# Pneumatic hand rehabilitation glove with table console

**Who and why**
Stroke clinics need a soft, air-driven glove that moves a weak left hand through its exercises while the therapist attends to the patient. A screen on the table console runs the session.

**What it must do**
- Curl and open each of the five digits, alone or together: 180° in all for a finger, 90° for the thumb, and back to straight.
- Turn the knuckle at 45° a second.
- Carry 0.15 kg at each fingertip.
- Leave the palm free to hold objects.

**Who it fits**
- Wrists of 140 to 210 mm girth, palms of 190 to 235 mm, fingers of 52 to 79 mm.

**Limits**
- Glove: 250 g at most, without its connection to the console.
- Complete set: 4 kg at most.
- Console: 330 mm deep, 270 mm wide and 150 mm high at most, with nothing plugged in.
- The hand may be 1.2 m from the console.
- Between sessions the glove stands upright on the table, and stays up at a tilt of 10°.

**Safety and connections**
- 230 V mains through an IEC 60320 C14 inlet; IEC 60601-1 applies.
- On power failure or a touch on the stop, every digit goes slack. Nothing moves again until someone presses start.
- Mirror training uses our existing sensing glove: five bend sensors and a 7-pin push-pull connector, whose panel socket has an M14 x 1 thread.

**Care**
- Wiped clean between patients.
- A worn actuator can be replaced in a workshop.

**Business**
- 3,000 sets a year.
- Making cost: 450 dollars a set or less.

The designer's answer:

## What a fingertip asks of the air

The middle finger is the worst case. It measures 47 + 29 + 22 = 98 mm from knuckle to tip, and the load acts 5 mm short of the end. So 0.15 kg asks 1.47 N x 93 mm = 0.137 N·m at the knuckle. I allow joint travels of 80°, 90° and 50° for a finger (220° in all) and 50° and 60° for the thumb.

## Design decisions

1. **Actuators on the back of the hand, machinery on the table.** The palm must stay free. A suitable pump weighs 290 g, more than the whole glove may, so pump and valves go into the console and only air reaches the hand.

2. **One air channel for each digit.** A channel for each of the 14 joints would allow finer control. But fourteen 3.2 mm tubes need a bore of about 14 mm, and nine more valves. Five tubes fit in 9 mm, so the hose is 11 mm across. The joints of a digit then bend together.

3. **A bought bellows, cut to length.** Moulded silicone bending actuators would need a mould for each digit length. Corrugated TPU tube comes by the metre and is cut to a rib count, so the cost target decides for it.
   - It is 18 mm over the crests and 11 mm over the roots, with a 0.35 mm wall. The effective diameter is 14.15 mm, or 157 mm².
   - 100 kPa gives 15.7 N. Acting 11 mm above the strip's core, that is 0.173 N·m.
   - At full curl the springs of bellows and sleeve take about 0.026 N·m, which leaves 0.147 N·m at the middle finger.
   - A tube 2 mm smaller throughout gives 116 mm² at 10 mm, or 0.116 N·m: too little.

4. **A strip that doesn't stretch turns length into bend.** Each bellows lies in a knit sleeve, sewn along both edges to a 3 mm neoprene strip with a woven polyester core. The sleeve stretches only lengthwise and ties down every rib. The strip also carries the thrust from tip plug back to root cap; otherwise 15.7 N would pull the stall off the finger. At 60 N per mm of width for 100% stretch, a strip 23 mm wide and 104 mm long between cap and plug grows by 15.7 / (60 x 23) x 104 = 1.2 mm.

5. **Stiff ends, open clips between.** An ABS root cap and tip plug shut each bellows, and two screws through a plate under the cloth hold each of them. One plate serves both ends, which saves a mould. Nine clips stand in grooves of the bellows, outside the air chamber, so the tube stays whole.

6. **Straps that open.** A loop holds each first phalanx, and a knit stall takes the end of each digit. A palm strap and a thenar strap hold the roots down. All laps are hook-and-loop, which covers the girths in one size.

7. **One pump for blowing and sucking.** Opening needs pull: 60 kPa x 157 mm² x 11 mm = 0.10 N·m. A second pump would add 290 g and its price. Two 3/2 valves reverse the one pump instead. Spring relief valves limit the gallery to +110 and -60 kPa, inside the pump's +130 and -70 kPa.

8. **Slack without power.** The five digit valves and the bleed valve are normally open. The stop has two break contacts. One drops a self-holding relay and the other shuts a transistor in series with it, so either cuts pump and valves until start is pressed.

9. **One keyed plug for five airways.** Five 4 mm spigots stand 8 mm apart. An 18 mm nose in a cup takes side loads off them, and an offset tongue prevents wrong insertion and works a switch. At 110 kPa the air pushes back with 5 x 12.6 mm² x 0.11 = 6.9 N, which two detent fingers hold with their 30 to 45 N.

10. **Moulded housing, steel chassis.** A 1 mm steel housing of some 0.23 m² weighs 1.8 kg; 2.5 mm PC-ABS weighs about 0.7 kg and includes the screw bosses. Supply, pump, board and valves sit on one bent steel sheet, which also carries the inlet and the earth stud. The screen slopes at 31.5°.

11. **Supply.** The pump is of the 12 L/min size, with a faster winding for 15 L/min. It takes 19 W x 15 / 12 = 24 W, or 1 A, and eight 2 W valves take 0.67 A. With the 5 V side, 1.95 A are drawn of the supply's 2.2 A at 24 V.

12. **Stand.** A 50 mm acrylic tube on an 86 mm disc fills the wrist strap as a wrist would.

## Making 3,000 sets

- **Neoprene panel, strips and straps:** steel-rule dies. They are flat blanks; all bends come from sewing and wearing.
- **Finger loops, stall straps, bindings:** laser-cut tape.
- **Stalls:** stretch knit, set on formers.
- **Caps, clips, plugs, end plates, air socket:** injection-moulded ABS, 15,000 root caps a year. Walls are drafted, and slides form the cross holes of caps, clips and plugs.
- **Stud plates, hose anchor, boot:** moulded TPU. The stud heads strip out of the mould.
- **Cover and ovals:** pressed silicone, soft enough to button on.
- **Shells and bezel:** moulded PC-ABS V0.
- **Chassis and pump clamp:** laser-cut galvanised steel, bent.
- **Manifold:** an aluminium extrusion with the gallery already in it, sawn, then drilled and tapped.
- **Bought:** bellows, sleeve knit, hose, tubes, pump, valves, medical supply, inlet, display, glass, switches, speaker and screws.

## Hoses and leads

- Five tubes run from the root caps under the cover into the hose. An anchor on the panel and the bonded boot keep hose pull off the tube joints.
- Speaker and plug-switch leads have wider plugs than the valves, so neither enters a 24 V valve header.

## Assembly and service

1. Sew sleeves to strips, and strips to the panel.
2. Close each straight bellows, clip it, test it for leaks and push it into its sleeve from the root. Fasten it from the palm side.
3. Sew on stalls, loops, straps and hose anchor; button on the cover. Lay port insert and boot into the plug's lower half, and screw on the upper half.
4. Screw the air socket into the lower shell, then the loaded chassis.
5. Build glass, display and keys into the bezel, and the bezel into the upper shell. Close the console from below.
6. Cycle every digit, then touch the stop, and later cut the power, and check each time that all vent and nothing moves again before start is pressed.

The cover unbuttons to show tubes and root caps.

## Check against the brief

| Target | Verdict |
|---|---|
| Curl 180° / 90° | Actuators travel 220° / 110°, alone or together by a valve each. To be tested when worn: the finger must slide about 15 mm in its stall, and large hands will curl less. Where they stay under 180°, stalls and bellows must be longer. Missed on the way back: suction can pull a joint past straight |
| 45° a second | To be tested. All five digits together need about 0.25 L of free air. A pump of 12 L/min would take some 2 s for it against pressure and turn the knuckles 80° at only about 40° a second; 15 L/min makes that 40 x 15 / 12 = 50° a second. With the higher bellows below, the digits may need 0.25 x 50 / 45 = 0.28 L at most, or the pump must grow again |
| 0.15 kg at a fingertip | Not shown palm up: 0.147 against 0.137 N·m at the middle finger leaves 7%, on unmeasured spring rates. The actuator's own weight uses up the rest, so the higher bellows that suction asks for must make up for it here too; a heavy or stiff finger is to be tested. Missed palm down with straight fingers: suction gives only 0.10 N·m. The 20 mm sleeves lie only some 22 mm apart, too close for bellows wide enough, so the fingers' bellows must sit higher above the strip's core: over 0.137 N·m / (60 kPa x 157 mm²) = 14.5 mm for the load alone, and more for actuator and finger. Whether they then tip sideways is to be tested |
| Free palm | Free of machinery, but not of straps and stalls: the 18 mm palm strap laps 5 mm thick there, 8 mm with the thenar strap. Holding objects is to be tested; if the laps hinder it, they must leave the palm |
| Girths | Met by straps and loops: 140–210, 190–235 and 52–79 mm. The stalls are 47 to 66 mm round inside and must stretch over thick fingers: to be tested |
| Glove 250 g | About 180 g estimated; to be weighed |
| Set 4 kg | 3.4 kg estimated; to be weighed |
| Console size | Met: about 295 x 240 x 133 mm, of 330 x 270 x 150 |
| 1.2 m from console | Met: 1.5 m hose |
| Upright at 10° | 13° estimated; to be tested |
| C14 inlet, sensing glove | Met: C14 inlet, 7-pin socket M14 x 1, five sensor inputs. How closely the digits mirror the other hand is to be tested; if too loosely, they need bend sensors |
| IEC 60601-1 | Missed while a joint can be pulled past straight; the rest is to be tested |
| Slack on stop or power failure | Met by six normally open valves and a relay that only the start key pulls in, also when power returns; checked on every set |
| Wiping | Silicone cover met; cloth to be tested. If knit and loop pile hold dirt, the knit needs a closed face that still stretches, and the straps another fastener |
| Actuator replacement | Met, but its stall and straps must be unpicked, and its air tube cut and bonded anew |
| 450 dollars | Not costed: parts, moulds and sewing must be priced before release. Tube by the metre, one pump, the shared end plate and no joint sensors serve it |

Trade-offs I accept:
- Control is by pressure and time, so finger position isn't measured.
- A shut valve holds a digit only softly, on trapped air.
- Fingertips must be slid into the stalls, which is slow with a clenched hand.

Still open: the spring rates of bellows and knit are purchase specifications still to be measured. The height of the higher bellows must be set by the measured rates, as their springs take more torque on a longer arm.

## Fingers pulled past straight

Nothing hard stops a joint from being overstretched; under suction the ribs shut only 20° or more past straight. Each joint needs a stop at straight that holds against full suction, proven on a dummy hand before any patient wears the glove. Its form is still to be worked out: it must bear 0.10 N·m with these bellows and over 60 kPa x 157 mm² x 14.5 mm = 0.137 N·m with the higher ones, suit the joints of small and large hands, and leave the curl free.

The model that follows has neither these stops nor the higher bellows. Both add to the glove's weight, and both hold up the release for series production.

design.py (build123d, millimetres) builds the pieces and their assembly, and ends with product, the parts list, where each made piece names the folder of its shop programs. Its other words: bodies: what moves as one, the first standing still; joins: how the copies of a body hold; joints: a tree, each at 0 in the pose drawn; followers: pushed along until they touch; cables: drawn only; order: each copy with the way it comes from, and how far; show: about six seconds of the product at work; slings: cloth or cord fast to two bodies; in_place: wound, tied or threaded where it sits; limbs: a latch, tab or flap that bends as part of its piece; yearly: how many are made in a year; spec: the ratings, loads, sizes and flows of such a product; drives: what moves each axis; tools: tool points with their payload. Part 1 of 3:

FILE: design.py
"""Pneumatic hand rehabilitation glove, left hand, on its stand, with hose, plug and table console."""

import functools
import math
from collections import namedtuple

from build123d import *


LOW = (Align.CENTER, Align.CENTER, Align.MIN)
HIGH = (Align.CENTER, Align.CENTER, Align.MAX)
DRAFT = 1  # of moulded faces, degrees

# ---- Stand: a clear tube on a clear disc, at the origin. With the glove on it, it tips at 13 degrees
STAND_D, STAND_WALL, STAND_FOOT_D, STAND_FOOT_T = 50, 3, 86, 5
STAND_H = 132  # over the table

# ---- Glove. Its frame: x toward the thumb, y up the fingers from the table, z out of the back of the hand
CLOTH = 3  # neoprene; panel and strips are laminated on a core of woven polyester, which doesn't stretch
HAND = Plane((0, -STAND_D / 2 - CLOTH, 0), (1, 0, 0), (0, -1, 0)).location
FOLD_AT, FOLD_LEAN = (19, 180), 12  # the line where the panel turns round to the thumb
FOLD_ANGLE, FOLD_R = 60, 14
FOLD_SPAN = (-43, 40)
FOLD = Pos(*FOLD_AT) * Rot(0, 0, -FOLD_LEAN)
WING = FOLD * Pos(0, 0, -FOLD_R) * Rot(0, FOLD_ANGLE, 0) * Pos(0, 0, FOLD_R)
PANEL_LEFT = [(-59, 135), (-40, 121), (-25, 78)]  # down the little finger's edge into the cuff
FLAP_SPAN, FLAP_TURN, FLAP_LAP = (82, 127), 80, 40  # the panel's flap turns down, and lies so many degrees in the wrist strap
WING_HEEL, WING_EDGE = 27, (38, -12)

# ---- Actuators. A digit's frame: x along it, z = 0 on its strip
SLEEVE_W, SLEEVE_H, SLEEVE_T = 20, 19, 0.4
RIPPLE = 0.3  # a curled sleeve's top sinks in between the ribs
HINGE_Z = -CLOTH / 2  # a digit bends about the woven core of its strip
KNUCKLE_R = 7  # of a curled joint, at that height
AXIS_Z = SLEEVE_H / 2  # the bellows' centre line
CREST_D, ROOT_D, BELLOWS_T = 18, 11, 0.35  # corrugated TPU tube
RIB_PITCH, CREST_LAND, ROOT_LAND = 2, 1, 0.6  # its round crests and roots are drawn as flats
WEB_T, CLIP_MOUTH = 1.2, (6, 9)  # wall of caps, clips and plugs; the tube is pinched flat to pass a clip's mouth
SPIGOT_D, SPIGOT_L = 10.6, 5  # the tube is pushed on by two ribs and solvent-bonded
RAIL_L, RAIL_Y, RAIL_T, RAIL_BLEND = 5.5, 5.2, 1.5, 0.4  # the feet under the bellows: reach, inner edge, thickness, and their blend into the wall
RAIL_Z = SLEEVE_T + RAIL_T
HEEL_L, HEEL_WAIST, HEEL_W = 18, 17, 8  # behind a root cap: its length, and its width at the screws and at its end
STUD_X, STUD_Y, STUD_HOLE, STUD_BARB = 3, 7.4, 2.5, (0.45, 1.2)  # the barb's overhang and height
PLATE_W, PLATE_T, PLATE_Z = 19, 1, -CLOTH - 0.2  # a stud plate squeezes the cloth, and lies almost flush in it
END_PLATE_T, POST_D, POST_AT = 1.5, 5, (4, 5)  # the stiff plate under each end of a bellows, and its hollow studs beyond the end wall
END_SCREW, END_HEAD, END_PILOT, END_CLEAR = (2.2, 9.5), 3.8, 1.75, 2.4  # ISO 7050 ST2.2 x 9.5
CAP_BOSS, NOSE_HOLLOW, NOSE_PILOT_Z = (4.2, 6.8), 6, 12.5  # width and height of a root cap's screw bosses; a tip plug's hollow, and where its holes end
TIP = SLEEVE_W / 2  # bellows' end to fingertip
STRIP_TIP = 2  # the strip runs past the sleeve
PIPING_D = 2  # the elastic cord in the bound edge of wing, thumb, web and fingers
TUBE_D, TUBE_BORE, HOSE_D = 3.2, 2, 11
BOND_D, BOND_L = 5.8, 6  # the bosses that the air tubes are bonded into
Digit = namedtuple("Digit", "base root links clips travel bends left right")
# base: the first joint. root: how far behind it the bellows begins. links: from joint to joint and to the tip. clips: where each lies on its link.
# left, right: the strip's edges at the root, at each joint and at the tip.
FINGER_TRAVEL, STRAIGHT = (80, 90, 50), (0, 0, 0)
DIGITS = {
    "Thumb": Digit(WING * Pos(27, 26) * Rot(0, 0, 90 - 28), 14, (32, 29), (16,), (50, 60), STRAIGHT, (12, 30, 16, 15), (13,) * 4),
    "Index": Digit(Pos(7.5, 225) * Rot(0, 0, 90 - 4), 16, (43, 25, 22), (23, 13), FINGER_TRAVEL, STRAIGHT, (10.5, 11.5, 13, 14, 14), (13, 14, 11, 11, 11)),
    "Middle": Digit(Pos(-16.5, 225) * Rot(0, 0, 90 + 3), 16, (47, 29, 22), (25, 16), FINGER_TRAVEL, STRAIGHT, (11, 11, 11, 12, 13), (10.5, 11.5, 12.5, 12.5, 12.5)),
    "Ring": Digit(Pos(-38.5, 218) * Rot(0, 0, 90 + 3), 15, (44, 27, 23), (24, 14), FINGER_TRAVEL, (76, 84, 46), (10.5,) * 5, (10.5,) * 5),
    "Little": Digit(Pos(-60, 211) * Rot(0, 0, 90 + 2), 18, (35, 20, 20), (16, 10), FINGER_TRAVEL, (76, 74, 46), (12,) * 5, (10.5,) * 5),
}

# ---- What holds the wearer's digits, as it lies without them
Grip = namedtuple("Grip", "width depth back slump loop")
# A stall's width and depth, how far it reaches back past the last joint, and the angle at which its underside has slumped; where the loop lies on the first link.
# Inside, the stalls are 66 round for the thumb, 52 for the long fingers and 47 for the little one
GRIPS = {
    "Thumb": Grip(26, 18, 10, 32, 16),
    "Index": Grip(19.5, 13.5, 21, 0, 20),
    "Middle": Grip(19.5, 13.5, 21, 0, 24),
    "Ring": Grip(19.5, 13.5, 20, 0, 21),
    "Little": Grip(19.5, 11, 16, 0, 15),
}
POCKET_T, POCKET_EDGE, POCKET_R = 1, 2, 6.5  # the knit, and its radii at the seams and under the finger
POCKET_TOE = (1, 7, 25)  # the toe ends so far past the sleeve and so deep, and tapers at this angle
LOOP_W, LOOP_ACROSS, LOOP_DEEP, LOOP_T, LOOP_PILE = 12, 21, 16, 1, 0.1  # its ends lap by 37; with a lap of 10 it is 79 round
STALL_STRAP_W = 10  # narrow enough to lie between the creases of a curled finger

# ---- Cover, ovals and hose anchor, in the glove's frame
COVER_T, COVER_R = 2, 5  # wall, edge radius
COVER_FRONT = [(-73.5, 204), (-30, 212), (21, 213), (45, 201), (70, 180)]
COVER_BACK = [(50, 149), (-60.5, 138.5)]
COVER_H = (17, 23.5)  # at the two ends of the fold
COVER_FOLD_R, COVER_SPAN = 26, (-55, 35)  # the roof's radius over the fold, and its ends along it
COVER_RIDGES, COVER_FLUTE = (2.5, 2, 1, 0.2), 1  # the roof rises under each finger's oval, most over the little finger's sleeve, and dips between them
COVER_THUMB = 13  # the thumb wing's outer wall from the thumb's middle
COVER_PLAY, COVER_ARCH = 0.3, 22  # round sleeves and hose; the length that is cut free for each sleeve
COVER_STUDS = [Pos(-56, 143.5), Pos(-62, 168), Pos(6, 148.5), Pos(22, 205), WING * Pos(19, -8)]  # they button through the panel
COVER_POST, COVER_HOLE = 5, 3  # the post that carries each, and its hole
OVAL_L, THUMB_OVAL_L, OVAL_W, OVAL_H, OVAL_SUNK = 44, 38, 9, 3, 0.5
OVAL_NECK, OVAL_BARB = (24, 4), (0.8, 1.4)  # the stem that buttons through the cover; its barb's overhang and height
OVALS = [(-56, 177.5, 10), (-34.5, 180, 6), (-13.5, 181.5, 3), (7.5, 183, -2)]  # x, y, lean
THUMB_OVAL = (5, -5, -29)  # on the wing
HOSE_AT, HOSE_LEAN = (-12, 143), 14  # where the hose leaves the cover
HOSE = Pos(*HOSE_AT) * Rot(0, 0, HOSE_LEAN)
ANCHOR_Y, ANCHOR_L, ANCHOR_W, ANCHOR_T = 15, 12, 36, 1.6

# ---- Straps, in the glove's frame
CUFF_R, CUFF_FRONT = 26, HOSE_D + 0.2  # inside; the wrist strap passes over the hose
CUFF_SQUEEZE = 0.3  # it is drawn tight round the stand
CUFF_BACK = -CLOTH - STAND_D + CUFF_SQUEEZE
CUFF_TURN, CUFF_TUCK_R, CUFF_TUCK = 129, 10, 12  # the inner end closes in on the stand and cradles it
CUFF_RIGHT, CUFF_RIGHT_W = (9, 71), 65  # foot of each side's bend, and the strap's width there
CUFF_LEFT, CUFF_LEFT_W, CUFF_LEAN = (-1, 70), 66, 19
CUFF_RISE = 9  # the lower edge climbs round each side
CUFF_TAB = (54, 65, 86, 6)  # the free end: reach, lower and upper edge, corner radius
HOOK_T, BINDING_T, BINDING_W = 1, 0.5, 5
PALM = Pos(-25, 191, -CLOTH) * Rot(0, 0, 12)  # the palm strap holds the root caps down, and bears on the web of the wearer's thumb
PALM_T, PALM_W, PALM_L, PALM_R, PALM_LAP = 2, 18, 68, 9, 56  # its length on the panel, its inner bend, and the lap of its ends
THENAR = FOLD.inverse() * WING * Pos(2, 8, -CLOTH - PALM_T)  # seen from the fold: the thenar strap starts under the thumb's root cap
THENAR_W, THENAR_SEWN, THENAR_R, THENAR_RISE, THENAR_LAP = 20, 30, 6, 35, 32  # its length on the wing, its bends, its slope into the palm, and its lap on the palm strap


def sin(degrees):
    return math.sin(math.radians(degrees))


def cos(degrees):
    return math.cos(math.radians(degrees))


def tan(degrees):
    return math.tan(math.radians(degrees))


def point(frame, x=0, y=0, z=0):
    return (frame * Pos(x, y, z)).position


def way(frame, x=0, y=0, z=0):
    return point(frame, x, y, z) - frame.position


def flat(frame, x=0, y=0):
    return tuple(point(frame, x, y))[:2]


def pivot(x, z, angle):
    """A turn about the line along y through x, z; a positive angle takes +x down."""
    return Pos(x, 0, z) * Rot(0, angle, 0) * Pos(-x, 0, -z)


def is_last(digit, k):
    return k == len(digit.links) - 1


def spans(digit, k):
    """From joint k back to the root cap or clip before it, and on to the clip or tip plug after it."""
    return digit.links[k - 1] - digit.clips[k - 1] if k else digit.root, digit.links[k] - TIP if is_last(digit, k) else digit.clips[k]


def ribs(digit, k):
    """How many lie over joint k; a clip spreads its groove."""
    return round((sum(spans(digit, k)) - WEB_T + ROOT_LAND) / RIB_PITCH)


def knuckle_lead(digit, k):
    """How far to each side of a joint its bend starts."""
    return KNUCKLE_R * tan(digit.bends[k] / 2)


def joint_frame(digit, k):
    """At joint k, in line with the link before it."""
    return link_frame(digit, k - 1) * Pos(digit.links[k - 1], 0, 0) if k else digit.base


def link_frame(digit, k):
    """At joint k, in line with the link after it."""
    return joint_frame(digit, k) * pivot(0, HINGE_Z, digit.bends[k])


def bellows_run(digit, k):
    """The bellows' length over joint k along its centre line, and how much of that lies in the bend."""
    arc = (KNUCKLE_R - HINGE_Z + AXIS_Z) * math.radians(digit.bends[k])
    return sum(spans(digit, k)) - 2 * knuckle_lead(digit, k) + arc, arc


def station(digit, k, run):
    """The frame that lies run along that length, seen from joint k."""
    before, lead, arc = spans(digit, k)[0], knuckle_lead(digit, k), bellows_run(digit, k)[1]
    turned = min(max(run - before + lead, 0), arc)
    return pivot(-lead, HINGE_Z - KNUCKLE_R, turned and digit.bends[k] * turned / arc) * Pos(run - turned - before, 0, 0)


def grooves(digit, k):
    """The run to each groove between the ribs."""
    spread, count = (WEB_T - ROOT_LAND) / 2, ribs(digit, k)
    return [spread + n * (bellows_run(digit, k)[0] - 2 * spread) / count for n in range(count + 1)]


def stud_places(*rows):
    return [(x, y) for x in rows for y in (-STUD_Y, STUD_Y)]


def post_places(side):
    """The two screws that lie ahead of a tip plug's wall, or behind a root cap's."""
    return [(side * POST_AT[0], y) for y in (-POST_AT[1], POST_AT[1])]


def punch_studs(digit, k):
    """The holes at both ends of the cloth over joint k."""
    before, after = spans(digit, k)
    end = pivot(0, HINGE_Z, digit.bends[k]) * Pos(after, 0, 0)
    with Locations(*stud_places(STUD_X - before), *[end * Pos(at) for at in stud_places(-STUD_X)]):
        Cylinder(STUD_HOLE / 2, 2 * CLOTH + 1, mode=Mode.SUBTRACT)
    if is_last(digit, k):
        with Locations(*[end * Pos(at) for at in post_places(1)]):
            Cylinder(POST_D / 2, 2 * CLOTH + 1, mode=Mode.SUBTRACT)


def dee(inset, floor=None, width=SLEEVE_W, height=SLEEVE_H):
    """The sleeve's section less inset."""
    r, spring, floor = width / 2 - inset, height - width / 2, inset if floor is None else floor
    with BuildSketch(mode=Mode.PRIVATE) as section:
        with BuildLine():
            Polyline((-r, spring), (-r, floor), (r, floor), (r, spring))
            ThreePointArc((r, spring), (0, spring + r), (-r, spring))
        make_face()
    return section.sketch.face()


def across(frame, face):
    """A section stood across the x of a frame."""
    return frame * Plane.YZ.location * face


def rolled(frame, span, radius, thick, angle):
    """A band over span in y that starts at the frame's x = 0 with its inner face on z = 0, and curls down."""
    with BuildPart(mode=Mode.PRIVATE) as band:
        with BuildSketch(Plane.YZ):
            with Locations((sum(span) / 2, thick / 2)):
                Rectangle(span[1] - span[0], thick)
        revolve(axis=Axis((0, 0, -radius), (0, 1, 0)), revolution_arc=angle)
    return frame * band.part


def bellows_form(digit, k, inset, past=0):
    """The corrugated body less inset, with ends that run on by past."""
    length, runs = bellows_run(digit, k)[0], grooves(digit, k)
    crest, root, top, foot = CREST_D / 2 - inset, ROOT_D / 2 - inset, CREST_LAND / 2 - inset, ROOT_LAND / 2 + inset
    rings = [(0, -past, root)]  # a station, how far from it, and a radius
    for start, end in zip(runs, runs[1:]):
        rings += [(start, foot, root), ((start + end) / 2, -top, crest), ((start + end) / 2, top, crest), (end, -foot, root)]
    rings += [(length, past, root)]
    with BuildPart(mode=Mode.PRIVATE) as form:
        if digit.bends[k]:
            loft([across(station(digit, k, run) * Pos(x, 0, 0), Pos(0, AXIS_Z) * Face(Wire.make_circle(r))) for run, x, r in rings], ruled=True)
        else:
            with BuildSketch(Plane(station(digit, k, 0)).offset(AXIS_Z)):
                Polygon((length + past, 0), *[(run + x, r) for run, x, r in reversed(rings)], (-past, 0), align=None)
            revolve(axis=Axis((0, 0, AXIS_Z), (1, 0, 0)))
    return form.part


def make_bellows(name, k):
    """A digit's air chamber is one straight length of corrugated tube, without a seam."""
    with BuildPart() as bellows:
        add(bellows_form(DIGITS[name], k, 0))
        add(bellows_form(DIGITS[name], k, BELLOWS_T, 1), mode=Mode.SUBTRACT)
    return bellows.part


def nose(inset, floor=None):
    """The round end of the sleeve's section."""
    with BuildPart(mode=Mode.PRIVATE) as end:
        with BuildSketch(Plane.YZ):
            add(dee(inset, floor))
            split(bisect_by=Plane.YZ, keep=Keep.BOTTOM)
        revolve(axis=Axis.Z, revolution_arc=180)
    return end.part


def sleeve_form(digit, k, inset):
    """The sleeve's body over joint k, less inset."""
    length, runs = bellows_run(digit, k)[0], grooves(digit, k)
    first = 0 if k else -WEB_T  # it begins over the root cap's wall
    with BuildPart(mode=Mode.PRIVATE) as form:
        if digit.bends[k]:
            crests = [first, *[(start + end) / 2 for start, end in zip(runs, runs[1:])], length]
            rings = sorted([(run, 0) for run in crests] + [(run, RIPPLE) for run in runs[1:-1]])
            loft([across(station(digit, k, run), dee(inset, height=SLEEVE_H - sunk)) for run, sunk in rings], ruled=True)
        else:
            extrude(across(station(digit, k, first), dee(inset)), length - first, dir=(1, 0, 0))
        if is_last(digit, k):
            add(station(digit, k, length) * nose(inset))
    return form.part


def make_sleeve(name, k):
    """A digit's sleeve is one straight length of seamless knit, which stretches only lengthwise; its toe is linked shut. On a flat former, it is sewn to the strip
    along both edges and round the toe, and so ties down every rib of the bellows, which is pushed in afterwards."""
    digit = DIGITS[name]
    with BuildPart() as sleeve:
        add(sleeve_form(digit, k, 0))
        add(sleeve_form(digit, k, SLEEVE_T), mode=Mode.SUBTRACT)
        punch_studs(digit, k)
    return sleeve.part


def strip_edges(digit, k, x):
    """The strip's left and right edge, x from joint k."""
    other, share = (k, -x / (digit.links[k - 1] if k else digit.root)) if x < 0 else (k + 2, x / digit.links[k])
    return [(x, side * (edge[k + 1] + share * (edge[other] - edge[k + 1]))) for side, edge in ((1, digit.left), (-1, digit.right))]


def make_strip(name, k):
    """The black back of a digit over one joint. Its woven core ties the tip plug back to the root cap, so the air's thrust stays in the glove. It is cut flat.
    Its flatlocked seams lie in the middle of the phalanges, each backed by a stud plate, where nothing bends"""
    digit = DIGITS[name]
    (before, after), lead, turned = spans(digit, k), knuckle_lead(digit, k), pivot(0, HINGE_Z, digit.bends[k])
    round_end = (digit.left[-1] + digit.right[-1]) / 2
    end = strip_edges(digit, k, digit.links[k] + STRIP_TIP - round_end if is_last(digit, k) else after)
    with BuildPart() as strip:
        with BuildSketch():
            Polygon(*strip_edges(digit, k, -before), *reversed(strip_edges(digit, k, -lead)), align=None)
        extrude(amount=CLOTH, dir=(0, 0, -1))
        if lead:
            add(rolled(Pos(-lead, 0, -CLOTH), (-digit.right[k + 1], digit.left[k + 1]), KNUCKLE_R - CLOTH / 2, CLOTH, digit.bends[k]))
        with BuildSketch(Plane(turned)):
            with BuildLine():
                Polyline(end[0], *strip_edges(digit, k, lead), end[1])
                if is_last(digit, k):
                    ThreePointArc(end[1], (digit.links[k] + STRIP_TIP, (end[0][1] + end[1][1]) / 2), end[0])
                else:
                    Line(end[1], end[0])
            make_face()
        extrude(amount=CLOTH, dir=way(turned, z=-1))
        punch_studs(digit, k)
    return strip.part


def bar(*rows, y=0, z=0):
    """A bar along x through rows of x, width and height; its underside leaves z with draft."""
    with BuildPart(mode=Mode.PRIVATE) as form:
        loft([across(Pos(x, y, z + high / 2 + abs(x - rows[0][0]) * tan(DRAFT / 2)), Face(Wire.make_rect(wide, high))) for x, wide, high in rows], ruled=True)
    return form.part


def add_rails(side):
    """Two feet that reach under the bellows, toward +x or -x, each with a stud's hole."""
    wide = SLEEVE_W / 2 - SLEEVE_T - RAIL_Y
    rows = [(0, wide, RAIL_T + RAIL_BLEND), (side * WEB_T, wide - 0.03, RAIL_T), (side * RAIL_L, wide - 0.15, RAIL_T - 0.1)]
    add([bar(*rows, y=y * (RAIL_Y + wide / 2), z=SLEEVE_T) for y in (-1, 1)])
    with Locations(*stud_places(side * STUD_X)):
        Cylinder(STUD_HOLE / 2, 2 * RAIL_Z, mode=Mode.SUBTRACT)


def spigot():
    """For the bellows' end, along +x."""
    r, bore = SPIGOT_D / 2, SPIGOT_D / 2 - WEB_T
    with BuildPart(mode=Mode.PRIVATE) as tube:
        with BuildSketch(Plane.XY.offset(AXIS_Z)):
            Polygon((0, bore - 0.1), (SPIGOT_L, bore), (SPIGOT_L, r - 0.35), (SPIGOT_L - 0.8, r - 0.05), (0, r), align=None)
        revolve(axis=Axis((0, 0, AXIS_Z), (1, 0, 0)))
    return tube.part


@functools.cache
def make_clip():
    """Stands in a groove of the bellows and ties it down to a phalanx, outside the air chamber"""
    narrow, wide = (w / 2 for w in CLIP_MOUTH)
    with BuildPart() as clip:
        with BuildSketch(Plane.YZ):
            add(dee(SLEEVE_T))
            with Locations((0, AXIS_Z)):
                Circle(ROOT_D / 2, mode=Mode.SUBTRACT)
                Polygon((-narrow, 0), (narrow, 0), (narrow, ROOT_D / 2), (wide, CREST_D / 2 + 1), (-wide, CREST_D / 2 + 1), (-narrow, ROOT_D / 2), align=None, mode=Mode.SUBTRACT)
        extrude(amount=WEB_T / 2, both=True)
        add_rails(1)
        add_rails(-1)
    return clip.part


@functools.cache
def make_root_cap():
    """Shuts a bellows' root and takes the air tube. It is screwed to a plate whose four studs lead the thrust into the strip, and its heel bears on the back of the hand"""
    half, back, boss_end = SLEEVE_W / 2 - SLEEVE_T, -WEB_T, -POST_AT[0] - POST_D / 2
    with BuildPart() as cap:
        extrude(across(Pos(0, 0, 0), dee(SLEEVE_T)), WEB_T, dir=(-1, 0, 0))
        add(spigot())
        add_rails(1)
        add(bar((back, 2 * half, RAIL_Z), (boss_end, HEEL_WAIST, RAIL_Z - 0.12), (-HEEL_L, HEEL_W, WEB_T)))  # the heel
        add(bar((back, WEB_T + 0.2, AXIS_Z - 2), (back - BOND_L, WEB_T, AXIS_Z - 2.2), (1 - HEEL_L, WEB_T - 0.2, RAIL_T)))  # its gusset
        add([bar((back, *CAP_BOSS), (boss_end, CAP_BOSS[0] - 0.15, CAP_BOSS[1] - 0.15), y=y) for _, y in post_places(-1)])
        with Locations(*[(x, y, SLEEVE_T) for x, y in post_places(-1)]):
            Cylinder(POST_D / 2 + 0.1, 2 * SLEEVE_T, align=HIGH, mode=Mode.SUBTRACT)
            taper(END_PILOT + 0.1, CAP_BOSS[1], Mode.SUBTRACT, -DRAFT / 2)
        with Locations(Location((back, 0, AXIS_Z), (0, -90, 0))):
            taper(BOND_D, BOND_L, Mode.ADD, -DRAFT)
            taper(TUBE_D, BOND_L, Mode.SUBTRACT)
            Cylinder(TUBE_BORE / 2, WEB_T, align=HIGH, mode=Mode.SUBTRACT)
    return cap.part


def tip_hollow():
    """The room in a tip plug's nose between its screws, open below."""
    r, spring, lean = SLEEVE_W / 2 - SLEEVE_T - WEB_T, SLEEVE_H - SLEEVE_W / 2, tan(DRAFT)
    with BuildPart(mode=Mode.PRIVATE) as hollow:
        with BuildSketch(Plane.XZ):
            with BuildLine():
                Polyline((0, spring + r - spring * lean), (0, 0), (r, 0), (r - spring * lean, spring))
                RadiusArc((0, spring + r - spring * lean), (r - spring * lean, spring), r)
            make_face()
        revolve(axis=Axis.Z)
        split(bisect_by=Plane((WEB_T, 0, 0), z_dir=(1, 0, -lean)))
        for side in (-1, 1):
            split(bisect_by=Plane((0, side * NOSE_HOLLOW / 2, 0), z_dir=(0, -side, -lean)))
    return hollow.part


@functools.cache
def make_tip_plug():
    """Shuts a bellows' end and fills the sleeve's toe. Its feet take two studs behind the wall, and its sole two screws ahead of it"""
    with BuildPart() as plug:
        add(nose(SLEEVE_T))
        add(tip_hollow(), mode=Mode.SUBTRACT)
        add(mirror(spigot(), Plane.YZ, mode=Mode.PRIVATE))
        add_rails(-1)
        with Locations(*[(x, y, SLEEVE_T) for x, y in post_places(1)]):
            taper(END_PILOT + 0.1, NOSE_PILOT_Z - SLEEVE_T, Mode.SUBTRACT, -DRAFT / 2)
    return plug.part


def stud(hole, length, barb):
    """A mushroom along +z that buttons through a hole."""
    r, (over, high) = hole / 2 - 0.05, barb
    with BuildPart(mode=Mode.PRIVATE) as pin:
        with BuildSketch(Plane.XZ):
            Polygon((0, 0), (r, 0), (r, length), (r + over, length), (0.75 * r, length + high), (0, length + high), align=None)
        revolve(axis=Axis.Z)
    return pin.part


@functools.cache
def make_stud_plate():
    """TPU of 95 Shore A, under the cloth across a seam. Its studs pass through cloth and sleeve and snap into a clip's feet"""
    with BuildPart() as plate:
        with BuildSketch(Plane.XY.offset(PLATE_Z)):
            RectangleRounded(2 * RAIL_L, PLATE_W, 2)
        extrude(amount=PLATE_T)
        with Locations(*[(x, y, PLATE_Z) for x, y in stud_places(-STUD_X, STUD_X)]):
            add(stud(STUD_HOLE, RAIL_Z - PLATE_Z, STUD_BARB))
    return plate.part


@functools.cache
def make_end_plate():
    """Grips the cloth under a tip plug or root cap, and spreads its push on the hand. Two studs enter the feet; two hollow ones seat on the sole, and are screwed to it.
    Where the relief valve opens, the bellows' tipping moment asks 36 N of each screw, which holds 200, and bends the plate at 13 MPa"""
    half, sunk = PLATE_W / 2, END_HEAD / 2 + 0.2
    with BuildPart() as plate:
        with BuildSketch(Plane.XY.offset(PLATE_Z)) as outline:
            with BuildLine():
                Polyline((0, half), (-RAIL_L, half), (-RAIL_L, -half), (0, -half))
                ThreePointArc((0, -half), (half, 0), (0, half))
            make_face()
            fillet(outline.vertices().group_by(Axis.X)[0], 2)
        extrude(amount=END_PLATE_T)
        with Locations(*[(x, y, PLATE_Z) for x, y in stud_places(-STUD_X)]):
            taper(STUD_HOLE, RAIL_Z - PLATE_Z, Mode.ADD, -DRAFT / 2)
        chamfer(plate.edges().group_by(Axis.Z)[-1], 0.3)
        with Locations(*[(x, y, PLATE_Z) for x, y in post_places(1)]):
            taper(POST_D, SLEEVE_T - PLATE_Z, Mode.ADD, -DRAFT)
            Cylinder(END_CLEAR / 2, SLEEVE_T - PLATE_Z, align=LOW, mode=Mode.SUBTRACT)
            Cone(sunk, 0, sunk, align=LOW, mode=Mode.SUBTRACT)
    return plate.part


@functools.cache
def make_end_screw():
    """Countersunk; z = 0 on top of its head."""
    (d, length), head = END_SCREW, END_HEAD / 2
    with BuildPart() as screw:
        with BuildSketch(Plane.XZ):
            Polygon((0, -length), (d / 10, -length), (d / 2, 0.8 * d - length), (d / 2, d / 2 - head - 0.2), (head, -0.2), (head, 0), (0, 0), align=None)
        revolve(axis=Axis.Z)
        Box(0.85 * d, d / 4, 0.8 * d, mode=Mode.SUBTRACT)
        Box(d / 4, 0.85 * d, 0.8 * d, mode=Mode.SUBTRACT)
    return screw.part


def straight_stall(name, inset):
    """A stall's body under a straight digit, less inset, seen from the last joint: a core, rounded all over. It runs on past its mouth."""
    grip, (beyond, toe_deep, toe_angle) = GRIPS[name], POCKET_TOE
    toe, half, top, deep = DIGITS[name].links[-1] + beyond, grip.width / 2 - POCKET_EDGE, -CLOTH - POCKET_EDGE, grip.depth - 2 * POCKET_EDGE
    centre = toe - grip.width / 2
    with BuildPart(mode=Mode.PRIVATE) as core:
        with BuildSketch(Plane.XY.offset(top)):
            with BuildLine():
                Polyline((centre, half), (-2 * toe, half), (-2 * toe, -half), (centre, -half))
                ThreePointArc((centre, -half), (centre + half, 0), (centre, half))
            make_face()
        extrude(amount=-deep)
        fillet(core.edges().group_by(Axis.Z)[0].sort_by(Axis.X)[1:], POCKET_R - POCKET_EDGE)
        split(bisect_by=Plane((centre + half, 0, POCKET_EDGE - CLOTH - toe_deep), z_dir=(-sin(toe_angle), 0, cos(toe_angle))))
        if grip.slump:
            split(bisect_by=Plane((0, half, top - 0.3), z_dir=(0, -sin(grip.slump), cos(grip.slump))))
        offset(amount=POCKET_EDGE - inset, kind=Kind.ARC)
    return core.part


def pocket_form(name, inset, past=0):
    bend, straight = DIGITS[name].bends[-1], straight_stall(name, inset)
    crease = Plane(pivot(0, HINGE_Z, bend / 2) * Plane.YZ.location)
    with BuildPart(mode=Mode.PRIVATE) as form:
        add(straight)
        if bend:
            split(bisect_by=crease, keep=Keep.BOTTOM)
            add(split(pivot(0, HINGE_Z, bend) * straight, crease, mode=Mode.PRIVATE))
        split(bisect_by=Plane.YZ.offset(-GRIPS[name].back - past))
    return form.part


@functools.cache
def make_pocket(name):
    """A stall of stretch knit over the last two phalanges, smooth inside and loop-faced outside. It is blind-stitched along both edges of the strip, and pads the plates."""
    with BuildPart() as pocket:
        add(pocket_form(name, 0))
        add(pocket_form(name, POCKET_T, 1), mode=Mode.SUBTRACT)
    return pocket.part


@functools.cache
def make_stall_strap(width, depth):
    """Hook tape. One end is sewn into the strip's edge; the other is drawn round the stall's mouth and pressed on, which takes the stall in to the finger."""
    with BuildPart() as strap:
        with BuildSketch(Plane.YZ):
            for grow, mode in ((LOOP_T, Mode.ADD), (0, Mode.SUBTRACT)):
                RectangleRounded(width + 2 * grow, 2 * (depth + grow), POCKET_R + grow, mode=mode)
            split(bisect_by=Plane.XZ)
        extrude(amount=STALL_STRAP_W)
    return strap.part


@functools.cache
def make_loop():
    """Soft tape with hooks on one face and loops on the other, sewn across the strip. The finger is laid in and the two ends are lapped round it, for girths of 52 to 79"""
    span, outer = (-LOOP_W / 2, LOOP_W / 2), LOOP_ACROSS / 2 - LOOP_T
    side = LOOP_DEEP - LOOP_ACROSS / 2 - 2 * LOOP_T
    with BuildPart() as loop:
        for radius, turn, end in ((outer, 0, side + LOOP_T), (outer - LOOP_T - LOOP_PILE, 180, side)):
            add(strap_run(Pos(0, 0, -LOOP_T) * Rot(0, 0, 90 + turn), span, (radius - LOOP_T, LOOP_T, 90), (side, radius, 180), (end, 0, 0), thick=LOOP_T))
    return loop.part


def make_back_panel():
    """It ends under the root caps. Its flap lies inside the wrist strap, and the two are box-stitched through."""
    fingers, thumb = [DIGITS[n] for n in ("Index", "Middle", "Ring", "Little")], DIGITS["Thumb"]
    roots = [flat(d.base, -d.root, y) for d in fingers for y in (-d.right[0], d.left[0])]
    web, on_wing = flat(fingers[0].base, 0, -fingers[0].right[1]), WING.inverse() * thumb.base
    lap = Pos(CUFF_RIGHT[0], 0, CUFF_FRONT) * pivot(0, -CUFF_R, FLAP_TURN)
    lead = lap * Pos(-CLOTH, 0, 0)
    flap_r = -point(lead).Z / (1 - cos(FLAP_TURN))
    flap_x = point(lead).X - flap_r * sin(FLAP_TURN)
    with BuildPart() as panel:
        with BuildSketch():
            with BuildLine():
                Polyline(web, *roots, *PANEL_LEFT, *[(flap_x, y) for y in FLAP_SPAN], flat(FOLD, 0, FOLD_SPAN[0]), flat(FOLD, 0, FOLD_SPAN[1]))
                TangentArc(flat(FOLD, 0, FOLD_SPAN[1]), web, tangent=way(FOLD, -1))
            make_face()
        extrude(amount=CLOTH, dir=(0, 0, -1))
        add(rolled(FOLD * Pos(0, 0, -CLOTH), FOLD_SPAN, FOLD_R - CLOTH, CLOTH, FOLD_ANGLE))
        with BuildSketch(Plane(WING)):
            Polygon((0, FOLD_SPAN[0]), (WING_HEEL, FOLD_SPAN[0]), WING_EDGE, flat(on_wing, -thumb.root, -thumb.right[0] - 2), flat(on_wing, -thumb.root, thumb.left[0]),
                    flat(on_wing, 0, thumb.left[1]), (0, FOLD_SPAN[1]), align=None)
        extrude(amount=-CLOTH)
        add(rolled(Pos(flap_x, 0, -CLOTH), FLAP_SPAN, flap_r - CLOTH, CLOTH, FLAP_TURN))
        add(strap_run(lead * Pos(0, 0, -CLOTH), FLAP_SPAN, (CLOTH, CUFF_R - CLOTH, FLAP_LAP)))
        with Locations(*[d.base * Pos(x - d.root, y) for d in DIGITS.values() for x, y in post_places(-1)]):
            Cylinder(POST_D / 2, CLOTH, align=HIGH, mode=Mode.SUBTRACT)
        with Locations(*COVER_STUDS):
            Cylinder(COVER_HOLE / 2, CLOTH, align=HIGH, mode=Mode.SUBTRACT)
    return panel.part


CUFF_SIDES = (Pos(*CUFF_RIGHT, CUFF_FRONT), Pos(*CUFF_LEFT, CUFF_FRONT) * Rot(0, 0, 180 + CUFF_LEAN))


def cuff_band(lift, thick, spans, climbs=None):
    """A band over the front of the wrist and round both its sides, lift off the strap's inner face. spans: its edges on the right and the left side.
    climbs: the width of what is kept above the lower edge, which then climbs round each side."""
    with BuildPart(mode=Mode.PRIVATE) as band:
        with BuildSketch(Plane.XY.offset(CUFF_FRONT + lift)):
            Polygon(*[flat(side, 0, y) for side, span in zip(CUFF_SIDES, spans) for y in span], align=None)
        extrude(amount=thick)
        for side, span, up, turn in zip(CUFF_SIDES, spans, (1, -1), (CUFF_TURN, 90)):
            frame, radius = side * Pos(0, 0, lift), CUFF_R + lift
            with BuildPart(mode=Mode.PRIVATE) as corner:
                if climbs:
                    add(rolled(frame, sorted((-up, up * max(span[1] - span[0], 2 * CUFF_RISE))), radius, thick, turn))
                    kept = Pos(up * climbs / 2, thick / 2) * Face(Wire.make_rect(climbs, thick + 3))
                    loft([across(frame * pivot(0, -radius, turn * n / 6) * Pos(0, up * CUFF_RISE * (n / 6) ** 2, 0), kept) for n in range(-1, 8)], mode=Mode.INTERSECT)
                else:
                    add(rolled(frame, span, radius, thick, turn))
            add(corner.part)
    return band.part


def strap_run(frame, span, *steps, thick=CLOTH):
    """Cloth along the frame's x; each step is a straight length, then a bend's radius and angle."""
    with BuildPart(mode=Mode.PRIVATE) as run:
        for straight, radius, angle in steps:
            with Locations(frame * Pos(straight / 2, sum(span) / 2, 0)):
                Box(straight, span[1] - span[0], thick, align=LOW)
            frame = frame * Pos(straight, 0, 0)
            if angle:
                add(rolled(frame, span, radius, thick, angle))
                frame = frame * pivot(0, -radius, angle)
    return run.part


def make_wrist_strap():
    """Loop-faced; the left end laps over the right one behind the wrist."""
    right, left = CUFF_SIDES
    reach, low, high, corner = CUFF_TAB
    inner, tuck = right * pivot(0, -CUFF_R, CUFF_TURN), 180 - CUFF_TURN
    half = (STAND_D / 2 - CUFF_SQUEEZE - CUFF_TUCK_R) * tan(tuck / 2)
    to_stand = (inner.inverse() * Pos(0, 0, -CLOTH - STAND_D / 2)).position.X
    with BuildPart() as strap:
        add(cuff_band(0, CLOTH, ((0, CUFF_RIGHT_W), (-CUFF_LEFT_W, 0)), 2 * CUFF_LEFT_W))
        add(strap_run(inner, (CUFF_RISE, CUFF_RIGHT_W), (to_stand + half, CUFF_TUCK_R, tuck), (2 * half, CUFF_TUCK_R, tuck), (CUFF_TUCK, 0, 0)))
        add(strap_run(left * pivot(0, -CUFF_R, 90), (-CUFF_LEFT_W, -CUFF_RISE), (CUFF_FRONT - CUFF_BACK - 2 * CUFF_R + CLOTH + HOOK_T, CUFF_R, 90)))
        with BuildSketch(Plane.XY.offset(CUFF_BACK - CLOTH - HOOK_T)) as end:
            Polygon(flat(left, 0, -CUFF_RISE), (reach, low), (reach, high), flat(right, 0, CUFF_RIGHT_W - 2 * corner), flat(left, 0, -CUFF_LEFT_W), align=None)
            fillet(end.vertices().group_by(Axis.X)[-1], corner)
        extrude(amount=-CLOTH)
    return strap.part


def make_binding():
    """Tape along the wrist strap's upper edge."""
    with BuildPart() as binding:
        add(cuff_band(CLOTH, BINDING_T, ((CUFF_RIGHT_W - BINDING_W, CUFF_RIGHT_W), (-CUFF_LEFT_W, BINDING_W - CUFF_LEFT_W))))
    return binding.part


def make_cuff_binding():
    """Tape along its lower edge, which climbs round each side."""
    with BuildPart() as binding:
        add(cuff_band(CLOTH, BINDING_T, ((0, BINDING_W), (-BINDING_W, 0)), BINDING_W))
    return binding.part


def make_hook_tape():
    """Sewn along the outer end; it shuts the strap on wrists of 140 to 210 girth"""
    left, (reach, low, high, corner) = CUFF_SIDES[1], CUFF_TAB
    with BuildPart() as tape:
        with BuildSketch():
            Polygon((reach - corner / 2, low + corner / 2), (reach - corner / 2, high - corner / 2), flat(CUFF_SIDES[0], -1, CUFF_RIGHT_W - 3 * corner),
                    flat(left, -1, corner - CUFF_LEFT_W), flat(left, -1, -CUFF_RISE - corner / 2), align=None)
        extrude(amount=HOOK_T)
    return tape.part


PALM_HOOK_Z = -2 * (PALM_T + PALM_R) - HOOK_T  # the outer end's inner face


def make_palm_strap():
    """Loop-faced, and sewn under the panel along its middle. The hand is laid in, and the ends are lapped in the palm, for girths of 190 to 235"""
    span, half, wide = (-PALM_W / 2, PALM_W / 2), PALM_L / 2, PALM_R + (PALM_T + HOOK_T) / 2
    with BuildPart() as strap:
        Box(PALM_L, PALM_W, PALM_T, align=HIGH)
        add(rolled(Pos(-half, 0, -PALM_T) * Rot(0, 0, 180), span, PALM_R, PALM_T, 180))
        with Locations((0, 0, PALM_HOOK_Z + HOOK_T)):
            Box(PALM_L, PALM_W, PALM_T, align=LOW)
        add(rolled(Pos(half, 0, -PALM_T), span, wide, PALM_T, 180))
        with Locations((half - PALM_LAP / 2, 0, PALM_HOOK_Z)):
            Box(PALM_LAP, PALM_W, PALM_T, align=HIGH)
    return strap.part


def make_palm_hook():
    """Hook tape, sewn inside the palm strap's outer end"""
    with BuildPart() as tape:
        with BuildSketch():
            RectangleRounded(PALM_LAP - 4, PALM_W - 2, 2)
        extrude(amount=HOOK_T)
    return tape.part


THENAR_TURN = 180 - FOLD_ANGLE + THENAR_RISE
THENAR_BACK = THENAR * Pos(THENAR_SEWN, 0, 0) * pivot(0, -THENAR_R, THENAR_TURN) * Pos(0, 0, PALM_T) * Rot(180, 0, 0)  # its outer face, past the ball of the thumb
THENAR_RUN = (PALM.position.Z + PALM_HOOK_Z - 2 * PALM_T - HOOK_T - THENAR_BACK.position.Z - THENAR_R * (1 - cos(THENAR_RISE))) / sin(THENAR_RISE)
THENAR_END = THENAR_BACK * Pos(THENAR_RUN, 0, 0) * pivot(0, -THENAR_R, THENAR_RISE)


def make_thenar_strap():
    """Sewn across the wing under the thumb's root cap. It goes round the ball of the thumb and hooks on the palm strap, which comes through the web:
    the two ring the thumb's base, and take the cap's 8 N of lift"""
    span = (-THENAR_W / 2, THENAR_W / 2)
    with BuildPart() as strap:
        add(strap_run(THENAR, span, (THENAR_SEWN, THENAR_R, THENAR_TURN), thick=PALM_T))
        add(strap_run(THENAR_BACK, span, (THENAR_RUN, THENAR_R, THENAR_RISE), (THENAR_LAP, 0, 0), thick=PALM_T))
    return strap.part


def make_thenar_hook():
    """Hook tape on the thenar strap's end; it holds 30 N in shear"""
    with BuildPart() as tape:
        with BuildSketch():
            RectangleRounded(THENAR_LAP - 2, THENAR_W - 2, 2)
        extrude(amount=HOOK_T)
    return tape.part


def roof_line(y):
    """The cover's ridges and the dips between them, across the fold at y: where each lies, and how far it is raised."""
    xs = []
    for x, along, lean in OVALS:
        centre = point(FOLD.inverse(), x, along)
        xs.append(centre.X - (y - centre.Y) * tan(lean + FOLD_LEAN))
    ridges = list(zip(xs, COVER_RIDGES))
    dips = [((a + b) / 2, (left + right) / 2 - COVER_FLUTE) for (a, left), (b, right) in zip(ridges, ridges[1:])]
    return sorted(ridges + dips)


def hand_section(y, height, radius, roof=()):
    """What lies under the back of the hand and the thumb wing, each raised by height, across the fold at y."""
    wide, deep = 16 - roof[0][0] if roof else 110, 70
    corner, lead = (FOLD_R + height) * tan(FOLD_ANGLE / 2), radius * tan(FOLD_ANGLE / 2)
    near, far = ((corner + run * cos(FOLD_ANGLE), height - run * sin(FOLD_ANGLE)) for run in (lead, deep))
    edge, ridge = (-wide, height + (roof[0][1] - COVER_FLUTE if roof else 0)), (corner - lead, height)
    with BuildSketch(mode=Mode.PRIVATE) as section:
        with BuildLine():
            TangentArc(ridge, near, tangent=(1, 0))
            Polyline(near, far, (-wide, far[1]), edge)
            if roof:
                points = [Vector(p) for p in (edge, *[(x, height + rise) for x, rise in roof], ridge)]
                ends = [(b.X - a.X, 0, 0) for a, b in (points[:2], points[-2:])]
                add(Edge.make_spline(points, ends, parameters=list(range(len(points))), scale=False))
            else:
                Line(edge, ridge)
        make_face()
    return FOLD * Pos(0, y, 0) * Plane.XZ.location * section.sketch.face()


@functools.cache
def hand_room():
    """All that lies under the panel's outer face."""
    with BuildPart(mode=Mode.PRIVATE) as room:
        extrude(hand_section(0, 0, FOLD_R), 90, both=True)
    return room.part


@functools.cache
def cover_form(inset):
    """The cover's body less inset: a core, rounded all over."""
    thumb, length = DIGITS["Thumb"].base, FOLD_SPAN[1] - FOLD_SPAN[0]
    low, high = (h - COVER_R for h in COVER_H)
    with BuildPart(mode=Mode.PRIVATE) as core:
        loft([hand_section(y, low + (high - low) * (y - FOLD_SPAN[0]) / length, COVER_FOLD_R - COVER_R, roof_line(y)) for y in COVER_SPAN], ruled=True)
        with BuildSketch():
            with BuildLine():
                ThreePointArc(*COVER_FRONT[:3])
                ThreePointArc(*COVER_FRONT[2:])
                Polyline(COVER_FRONT[-1], *COVER_BACK, COVER_FRONT[0])
            make_face()
            offset(amount=-COVER_R, kind=Kind.INTERSECTION)
        extrude(amount=100, both=True, mode=Mode.INTERSECT)
        split(bisect_by=Plane(point(thumb, y=COVER_R - COVER_THUMB), z_dir=way(thumb, y=1)))
        offset(amount=COVER_R - inset, kind=Kind.ARC)
    return core.part


@functools.cache
def oval_seats():
    """Where each oval lies on the cover: little finger to thumb."""
    seats = []
    for frame in [Pos(x, y) * Rot(0, 0, 90 + lean) for x, y, lean in OVALS] + [WING * Pos(*THUMB_OVAL[:2]) * Rot(0, 0, 90 + THUMB_OVAL[2])]:
        at, normal = cover_form(0).find_intersection_points(Axis(point(frame, z=50), way(frame, z=-1)))[0]
        seats.append(Plane(at, way(frame, y=1).cross(normal), normal).location * Pos(0, 0, -OVAL_SUNK))
    return seats


@functools.cache
def cover_outside():
    with BuildPart(mode=Mode.PRIVATE) as outside:
        add(cover_form(0))
        with BuildSketch(*oval_seats()[:-1]):
            Ellipse(OVAL_L / 2 + 0.1, OVAL_W / 2 + 0.1)
        with BuildSketch(oval_seats()[-1]):
            Ellipse(THUMB_OVAL_L / 2 + 0.1, OVAL_W / 2 + 0.1)
        extrude(amount=OVAL_H, mode=Mode.SUBTRACT)
    return outside.part


@functools.cache
def make_cover():
    """It is buttoned to the panel, and comes off to show tubes, root caps and anchor."""
    with BuildPart(mode=Mode.PRIVATE) as room:
        add(cover_form(COVER_T))
        with Locations(*[place * Pos(0, 0, -1) for place in COVER_STUDS]):
            taper(COVER_POST, 30, Mode.SUBTRACT, DRAFT)
    with BuildPart() as cover:
        add(cover_outside())
        add(room.part, mode=Mode.SUBTRACT)
        with BuildSketch(*oval_seats()):
            SlotOverall(OVAL_NECK[0] + 0.2, OVAL_NECK[1] + 0.2)
        extrude(amount=-COVER_T - 1, mode=Mode.SUBTRACT)
        for digit in DIGITS.values():  # an arch for each sleeve
            extrude(across(digit.base * Pos(-digit.root - WEB_T - SLEEVE_T - COVER_PLAY, 0, 0), dee(-COVER_PLAY, -1)), COVER_ARCH, dir=way(digit.base, 1), mode=Mode.SUBTRACT)
        with BuildSketch(Plane(HOSE * Plane.XZ.location)):
            SlotCenterToCenter(HOSE_D, HOSE_D + 2 * COVER_PLAY, rotation=90)
        extrude(amount=ANCHOR_Y, both=True, mode=Mode.SUBTRACT)
        add(hand_room(), mode=Mode.SUBTRACT)
        with Locations(*[place * Rot(180, 0, 0) for place in COVER_STUDS]):
            add(stud(COVER_HOLE, CLOTH, OVAL_BARB))
    return cover.part


@functools.cache
def make_oval(length):
    """A raised pad that buttons through the cover."""
    stem, (over, high), land = COVER_T - OVAL_SUNK + 0.1, OVAL_BARB, 0.7
    with BuildPart() as oval:
        for share in (1, 0.9, 0.7, 0.45, 0.15):
            with BuildSketch(Plane.XY.offset(land + (OVAL_H - land) * (1 - share * share))):
                Ellipse(length / 2 * share, OVAL_W / 2 * share)
        loft()
        with BuildSketch():
            Ellipse(length / 2, OVAL_W / 2)
        extrude(amount=land)
        with BuildSketch():
            SlotOverall(*OVAL_NECK)
        extrude(amount=-stem)
        with BuildSketch(Plane.XY.offset(-stem)):
            SlotOverall(OVAL_NECK[0] + 2 * over, OVAL_NECK[1] + 2 * over)
        extrude(amount=-high, taper=35)
    return oval.part


def anchor_arch(lift, length):
    """The hose's room, grown by lift."""
    centre = HOSE_D / 2 + 0.1
    r = centre + lift
    with BuildPart(mode=Mode.PRIVATE) as arch:
        with BuildSketch(Plane.XZ):
            with BuildLine():
                Polyline((-r, centre), (-r - 0.2, 0), (r + 0.2, 0), (r, centre))
                ThreePointArc((r, centre), (0, centre + r), (-r, centre))
            make_face()
        extrude(amount=length / 2, both=True)
    return arch.part


def make_hose_anchor():
    """A saddle that is bonded to the hose and sewn to the panel, so that no pull reaches the root caps"""
    with BuildPart() as anchor:
        with BuildSketch():
            RectangleRounded(ANCHOR_W, ANCHOR_L + 4, 3)
        extrude(amount=ANCHOR_T)
        add(anchor_arch(ANCHOR_T, ANCHOR_L))
        add(anchor_arch(0, 2 * ANCHOR_L), mode=Mode.SUBTRACT)
    return anchor.part


def make_stand_foot():
    with BuildPart() as foot:
        Cylinder(STAND_FOOT_D / 2, STAND_FOOT_T, align=LOW)
    return foot.part


def make_stand():
    with BuildPart() as stand:
        Cylinder(STAND_D / 2, STAND_H - STAND_FOOT_T, align=LOW)
        Hole(STAND_D / 2 - STAND_WALL)
    return stand.part


# ---- Console. Its frame: x = 0 at the low wall under the glass, y = 0 in the middle, z = 0 on the table
CONSOLE = Pos(-37, -168, 0)
SHELL_L, SHELL_W, SHELL_CORNER = 290, 240, 18
SHELL_T, SHELL_EDGE, SHELL_DRAFT = 2.5, 5, 1.5
FOOT_H, SPLIT_Z, LIP = 5, 36, (1.2, 2)  # the seam and its lip
FLOOR_Z = FOOT_H + SHELL_T
SLOPE = 31.5
FACE = Plane((-1.5, 0, 48.5), (0, 1, 0), (sin(SLOPE), 0, cos(SLOPE))).location  # on the glass: x across, y up the slope
RIDGE_Y, RIDGE_R, TOP_LINE = 164, 15, [(-218, 114), (-300, 101)]
DISH_AT, DISH, DISH_R, DISH_TILT = (-230, 0, 107), (50, 90), 40, -10  # the shallow tray in the top
BEZEL_W, BEZEL_L, BEZEL_R, BEZEL_H, BEZEL_EDGE, BEZEL_RIM = 222, 155, 12, 5, 1, 2
GLASS_T, TAPE_T, TAPE_W, LEDGE = 2, 0.5, 8, 9
DISPLAY, DISPLAY_Y, COMPUTER = (184, 104, 5), 90, (120, 70, 8)  # 8 inch
KEY_Y, KEY_BAR, KEY_PITCH, KEYS, KEY_PROUD = 26, (104, 10), 25, 4, 0.6
BUTTON_X, BUTTON_D, BUTTON_PROUD = 80, 15, 3

BUTTON_SKIRT, BUTTON_FLANGE = 3.7, (17.2, 1.2)  # the flange is trapped under the glass
BOSS_D, BOSS_H, PILOT, CLEAR = 6, 9, 2.3, 3.3  # for thread-forming screws 2.9
BEZEL_BOSSES = [(x, y) for x in (-100, 100) for y in (64, 134)]
KEY_BOARD, KEY_BOARD_X, BOARD_T = (170, 32), 12, 1.6
KEY_BOSSES = [(-66, KEY_Y), (0, KEY_Y - 12), (62, KEY_Y), (92, KEY_Y + 7)]
TACT_H, TACT_GAP = 5, 0.5
STOP_BODY, STOP_STEM, STOP_TRAVEL = (8, 8), (3, 2, 4.5), 2.5  # push switch 8 x 8
SHELL_SCREWS = [(x, y, z) for x, z in ((-26, 46), (-266, 86)) for y in (-106, 106)]  # where the shells' bosses meet
TOWER_D, TOWER_BORE = 11, 6.6
FEET = [(x, y) for x in (-48, -240) for y in (-100, 100)]
VENTS, VENT = [(x, y) for x in (-150, -235) for y in range(-63, 64, 9)], (40, 3)
SPEAKER_AT, SPEAKER_D, SPEAKER_H, SPEAKER_TAGS = (-42, -18), 36, 5.5, 22
PORT = Pos(0, 50, 21)  # the air socket; +x points out
SENSOR_PORT, SENSOR_D, SENSOR_FLAT, SENSOR_FLANGE = Pos(0, -62, 21), 14, 12.5, (18.5, 4)  # a medical push-pull socket in its M14 x 1 hole

# ---- Plug and air socket, in the port's frame
PORTS, PORT_PITCH, PIN_D, PIN_L, PIN_BORE, PIN_FOOT = 5, 8, 4, 5.5, 2, 6.4
PORT_YS = [(n - (PORTS - 1) / 2) * PORT_PITCH for n in range(PORTS)]
PLUG_GAP, PLUG_L, PLUG_W, PLUG_H, PLUG_T = 1, 40, 54, 22, 2
NOSE_L, NOSE_STEP, NOSE_T, NOSE_MOUTH = 18, 2, 1.8, (41, 11.8)  # it sits in the socket's cup, so no side load reaches the spigots
TONGUE_Y, TONGUE_L = 20.8, 7.5  # it keys the plug and works the switch
TONGUE_LEAD, CUP_LEAD = 1.5, 0.8  # chamfers on its tip and in the cup's mouth
# Two fingers of the cup drop into a groove in the nose and hold 30 to 45 N, the O-rings 15 N more; where the relief valve opens, the spigots push back with 7 N.
DETENT_AT, DETENT_DEEP, DETENT_W, FINGER_W, FINGER_SLIT = 11, 0.7, 6, 12, 2.5
DETENT_BACK = 55  # degrees to the plug's axis; it would lock itself at a friction of 0.7
GROOVES, GROOVE_FROM, GROOVE_PITCH, GROOVE = 8, 5, 4.2, (1.6, 0.7)
PLUG_SCREWS, PLUG_BOSS_D, PLUG_PILOT, PLUG_CLEAR, PLUG_BORE = [(28, -17), (28, 17)], 4.6, 1.75, 2.5, 4.6  # for screws 2.2
INSERT_T, BOOT_L, BOOT_END, BOOT_BOND = 2.5, 42, 17, 8
CUP_T, CUP_FLOOR, CUP_PLAY, SOCKET_PLATE, SOCKET_T = 1.6, 2, 0.2, (98, 24), 2.5
SOCKET_X = PLUG_GAP - NOSE_L - CUP_FLOOR  # where the socket's halves meet
SHOULDER_Y, SHOULDER_T, SHOULDER_TOP = 42, 1.5, 32  # two ribs of the lower shell stand before its plate and take the pull of unplugging
RING_CORD, RING_SEAT = 1.5, (6.45, 1.9)  # O-ring 4 x 1.5 and its seat
SOCKET_DEEP, SOCKET_SCREWS, EAR_AT, EAR_W, EAR_T = 6, [(-33, 7.5), (33, 7.5)], (-29, 44), 10, 3
SWITCH, SWITCH_FOOT, SWITCH_PITCH, SWITCH_TAGS = (19.8, 10.2, 6.4), 2.9, 9.5, (-8, 0.8, 8)  # subminiature microswitch 20 x 10
LEVER_AT, LEVER, LEVER_TRAVEL = (-8.6, 7.6), (16, 0.3, 3.6), (-9, 1.5)
SWITCH_Y, LEVER_ANGLE, SWITCH_SLOT = 29.5, 3.5, (2.2, 1.5)  # set in its slots to lie midway between switching and its stop
TAG_W, TAG_L, TAG_T = 25, 36, 0.3

SHEET, SHEET_R = 1.52, 1.5
CHASSIS_Z = FLOOR_Z + 8
DECK_Z = CHASSIS_Z + SHEET
CHASSIS_FRONT, CHASSIS_BACK, CHASSIS_HALF, CHASSIS_STEP = -68, -285, 104, -250
REAR_Y, REAR_TOP, REAR_LAP = (-82, 92), 93, 5  # the upstand that shows in the shell's notch
CHASSIS_SCREWS = [(-78, -94), (-78, 97), (-240, -97), (-240, 97)]
REAR_VENTS, REAR_VENT = [(y, 62) for y in range(-66, 7, 8)], (3, 36)
INLET_AT, INLET_CUT, INLET_FLANGE, INLET_DEEP = (40, 68), (47.5, 27.5), (51.5, 31, 3), 24  # IEC 60320 C14 with two fuses and switch
EARTH_AT, CLINCH_D, STANDOFF_H, WASHER_T = (78, 70), 4.2, 8, 0.5  # the earth stud stands beside the inlet
SUPPLY_AT, SUPPLY, SUPPLY_HOLES, SUPPLY_STEP = (-241, 40), (82, 99, 30), (62, 74), 17
TERMINAL_XS = [19 - 9.5 * n for n in range(5)]  # V+, V-, earth, N, L
BOARD_AT, BOARD, BOARD_HOLES = (-161, 54), (70, 96), (60, 86)
HEADERS = {"supply": (-28, 27), "pump": (-28, -30), "display": (-14, 42), "plug": (18, 42), "keys": (-17, -42), "speaker": (-3, -42), "sensing glove": (14, -42)}
VALVE_HEADERS, PRESSURE_SENSOR, KEY_HEADER = [(30, 31.5 - 9 * n) for n in range(8)], (8, -28), (-37, 7)
HEADER_H, SENSOR_H = 6, 10
HEADER_PITCH, KEYED_WAYS = 2, {"speaker": 3, "plug": 5}  # JST PH; these two-wire leads have plugs too wide for a valve's two-way header
MANIFOLD_AT, MANIFOLD, GALLERY_D, GALLERY_Z = (-94, 22), (40, 140, 22), 9, 9
MANIFOLD_EDGE, GALLERY_THREAD = 0.6, (10, 1, 10)  # M10 x 1, and its depth
VALVES, VALVE_PITCH, VALVE, COIL = 8, 16, (34, 15, 14), (18, 15, 22)
VALVE_YS = [((VALVES - 1) / 2 - n) * VALVE_PITCH for n in range(VALVES)]  # five digits, bleed, pump outlet, pump inlet
VALVE_PORT_X, VALVE_PORT_D, VALVE_SCREWS = 9, 2.5, [(-14, 5), (14, -5)]
SIDE_Z, SIDE_DEEP, TAP_Y = 14, 12.5, VALVE_YS[5]  # M5 side ports; the pressure sensor's leads into the gallery
MANIFOLD_SCREWS = [(-13, -65), (13, 65)]
PUMP_AT, PUMP_D, PUMP_L, PUMP_HEAD, PUMP_BARBS, PUMP_BARB_L = (-233, -49), 38, 62, (40, 30), (-8, 8), 9
SLEEVE_BORE, SLEEVE_RUBBER, CLAMP_W, CLAMP_FOOT, CLAMP_HOLE = 37.2, 3, 40, 14, 8
PUMP_Z = DECK_Z + PUMP_D / 2 + SLEEVE_RUBBER - 0.3
CLAMP_R = PUMP_D / 2 + SLEEVE_RUBBER - 0.2  # it squeezes the rubber
CLAMP_SCREWS = [(x, side * (CLAMP_R + SHEET + CLAMP_HOLE)) for x in (-12, 12) for side in (-1, 1)]


def grid(at, size):
    return [(at[0] + x * size[0] / 2, at[1] + y * size[1] / 2) for x in (-1, 1) for y in (-1, 1)]


def moved(at, points):
    return [(at[0] + x, at[1] + y) for x, y in points]


def rounded(width, length, radius):
    with BuildSketch(mode=Mode.PRIVATE) as outline:
        RectangleRounded(width, length, radius)
    return outline.sketch.face()


def stadium(width, height):
    with BuildSketch(mode=Mode.PRIVATE) as outline:
        SlotOverall(width, height)
    return outline.sketch.face()


def taper(d, height, mode=Mode.ADD, angle=DRAFT / 2):
    """A boss or a cored hole of diameter d at z = 0; with a positive angle it widens along +z."""
    return Cone(d / 2, d / 2 + height * tan(angle), height, align=LOW, mode=mode)


def plan(z, inset):
    """The shells' outline at a height, less inset."""
    inset += abs(z - SPLIT_Z) * tan(SHELL_DRAFT)
    return Pos(-SHELL_L / 2, 0, z) * rounded(SHELL_L - 2 * inset, SHELL_W - 2 * inset, SHELL_CORNER - inset)


@functools.cache
def hood(inset):
    """The upper shell's body less inset: a core, rounded all over, less the tray."""
    under = 12
    grow = under * tan(SHELL_DRAFT) - SHELL_EDGE
    slope = [point(FACE, 0, y, -SHELL_EDGE) for y in (-10, RIDGE_Y - 2)]
    top = [(x, z - SHELL_EDGE) for x, z in TOP_LINE]
    with BuildPart(mode=Mode.PRIVATE) as dish:
        with Locations(Location(DISH_AT, (0, DISH_TILT, 0)) * Pos(0, 0, DISH_R)):
            Box(*DISH, 1, align=LOW)
        offset(amount=DISH_R + inset, kind=Kind.ARC)
    with BuildPart(mode=Mode.PRIVATE) as body:
        with BuildSketch(Plane.XY.offset(SPLIT_Z - under)):
            with Locations((-SHELL_L / 2, 0)):
                RectangleRounded(SHELL_L + 2 * grow, SHELL_W + 2 * grow, SHELL_CORNER + grow)
        extrude(amount=130, taper=SHELL_DRAFT)
        with BuildSketch(Plane.XZ) as side:
            with BuildLine():
                Polyline(top[1], (top[1][0], 0), (slope[0].X, 0), *[(p.X, p.Z) for p in slope])
                ThreePointArc((slope[1].X, slope[1].Z), *top)
            make_face()
            fillet(side.vertices().sort_by(Axis.Y)[-1], RIDGE_R - SHELL_EDGE)
        extrude(amount=SHELL_W, both=True, mode=Mode.INTERSECT)
        offset(amount=SHELL_EDGE - inset, kind=Kind.ARC)
        add(dish.part, mode=Mode.SUBTRACT)
    return body.part


def well(x, y, width, length, radius, depth, wall=0):
    """An upright, drafted pit whose floor lies depth under the glass; wall: the same with a wall round it."""
    floor, rise = Pos(0, 0, -wall / cos(SLOPE)) * FACE * Pos(x, y, -depth), 40
    width, length, radius, grow = width + 2 * wall, length + 2 * wall / cos(SLOPE), radius + wall, rise * tan(DRAFT)
    return Solid.make_loft([(floor * rounded(width, length, radius)).outer_wire(), (Pos(0, 0, rise) * floor * rounded(width + 2 * grow, length + 2 * grow, radius + grow)).outer_wire()], ruled=True)


def wells(wall):
    """The bezel's seat, open toward the front, and a cup for each of its bosses."""
    top = BEZEL_L - BEZEL_H * tan(SLOPE) + 0.4
    shift = BOSS_H * tan(SLOPE)
    return [well(0, top / 2 - 15, BEZEL_W + 0.4, top + 30, BEZEL_R, BEZEL_H, wall),
            *[well(x, y - shift / 2, BOSS_D + 2, BOSS_D + shift + 3, 2, BEZEL_H + BOSS_H, wall) for x, y in BEZEL_BOSSES]]
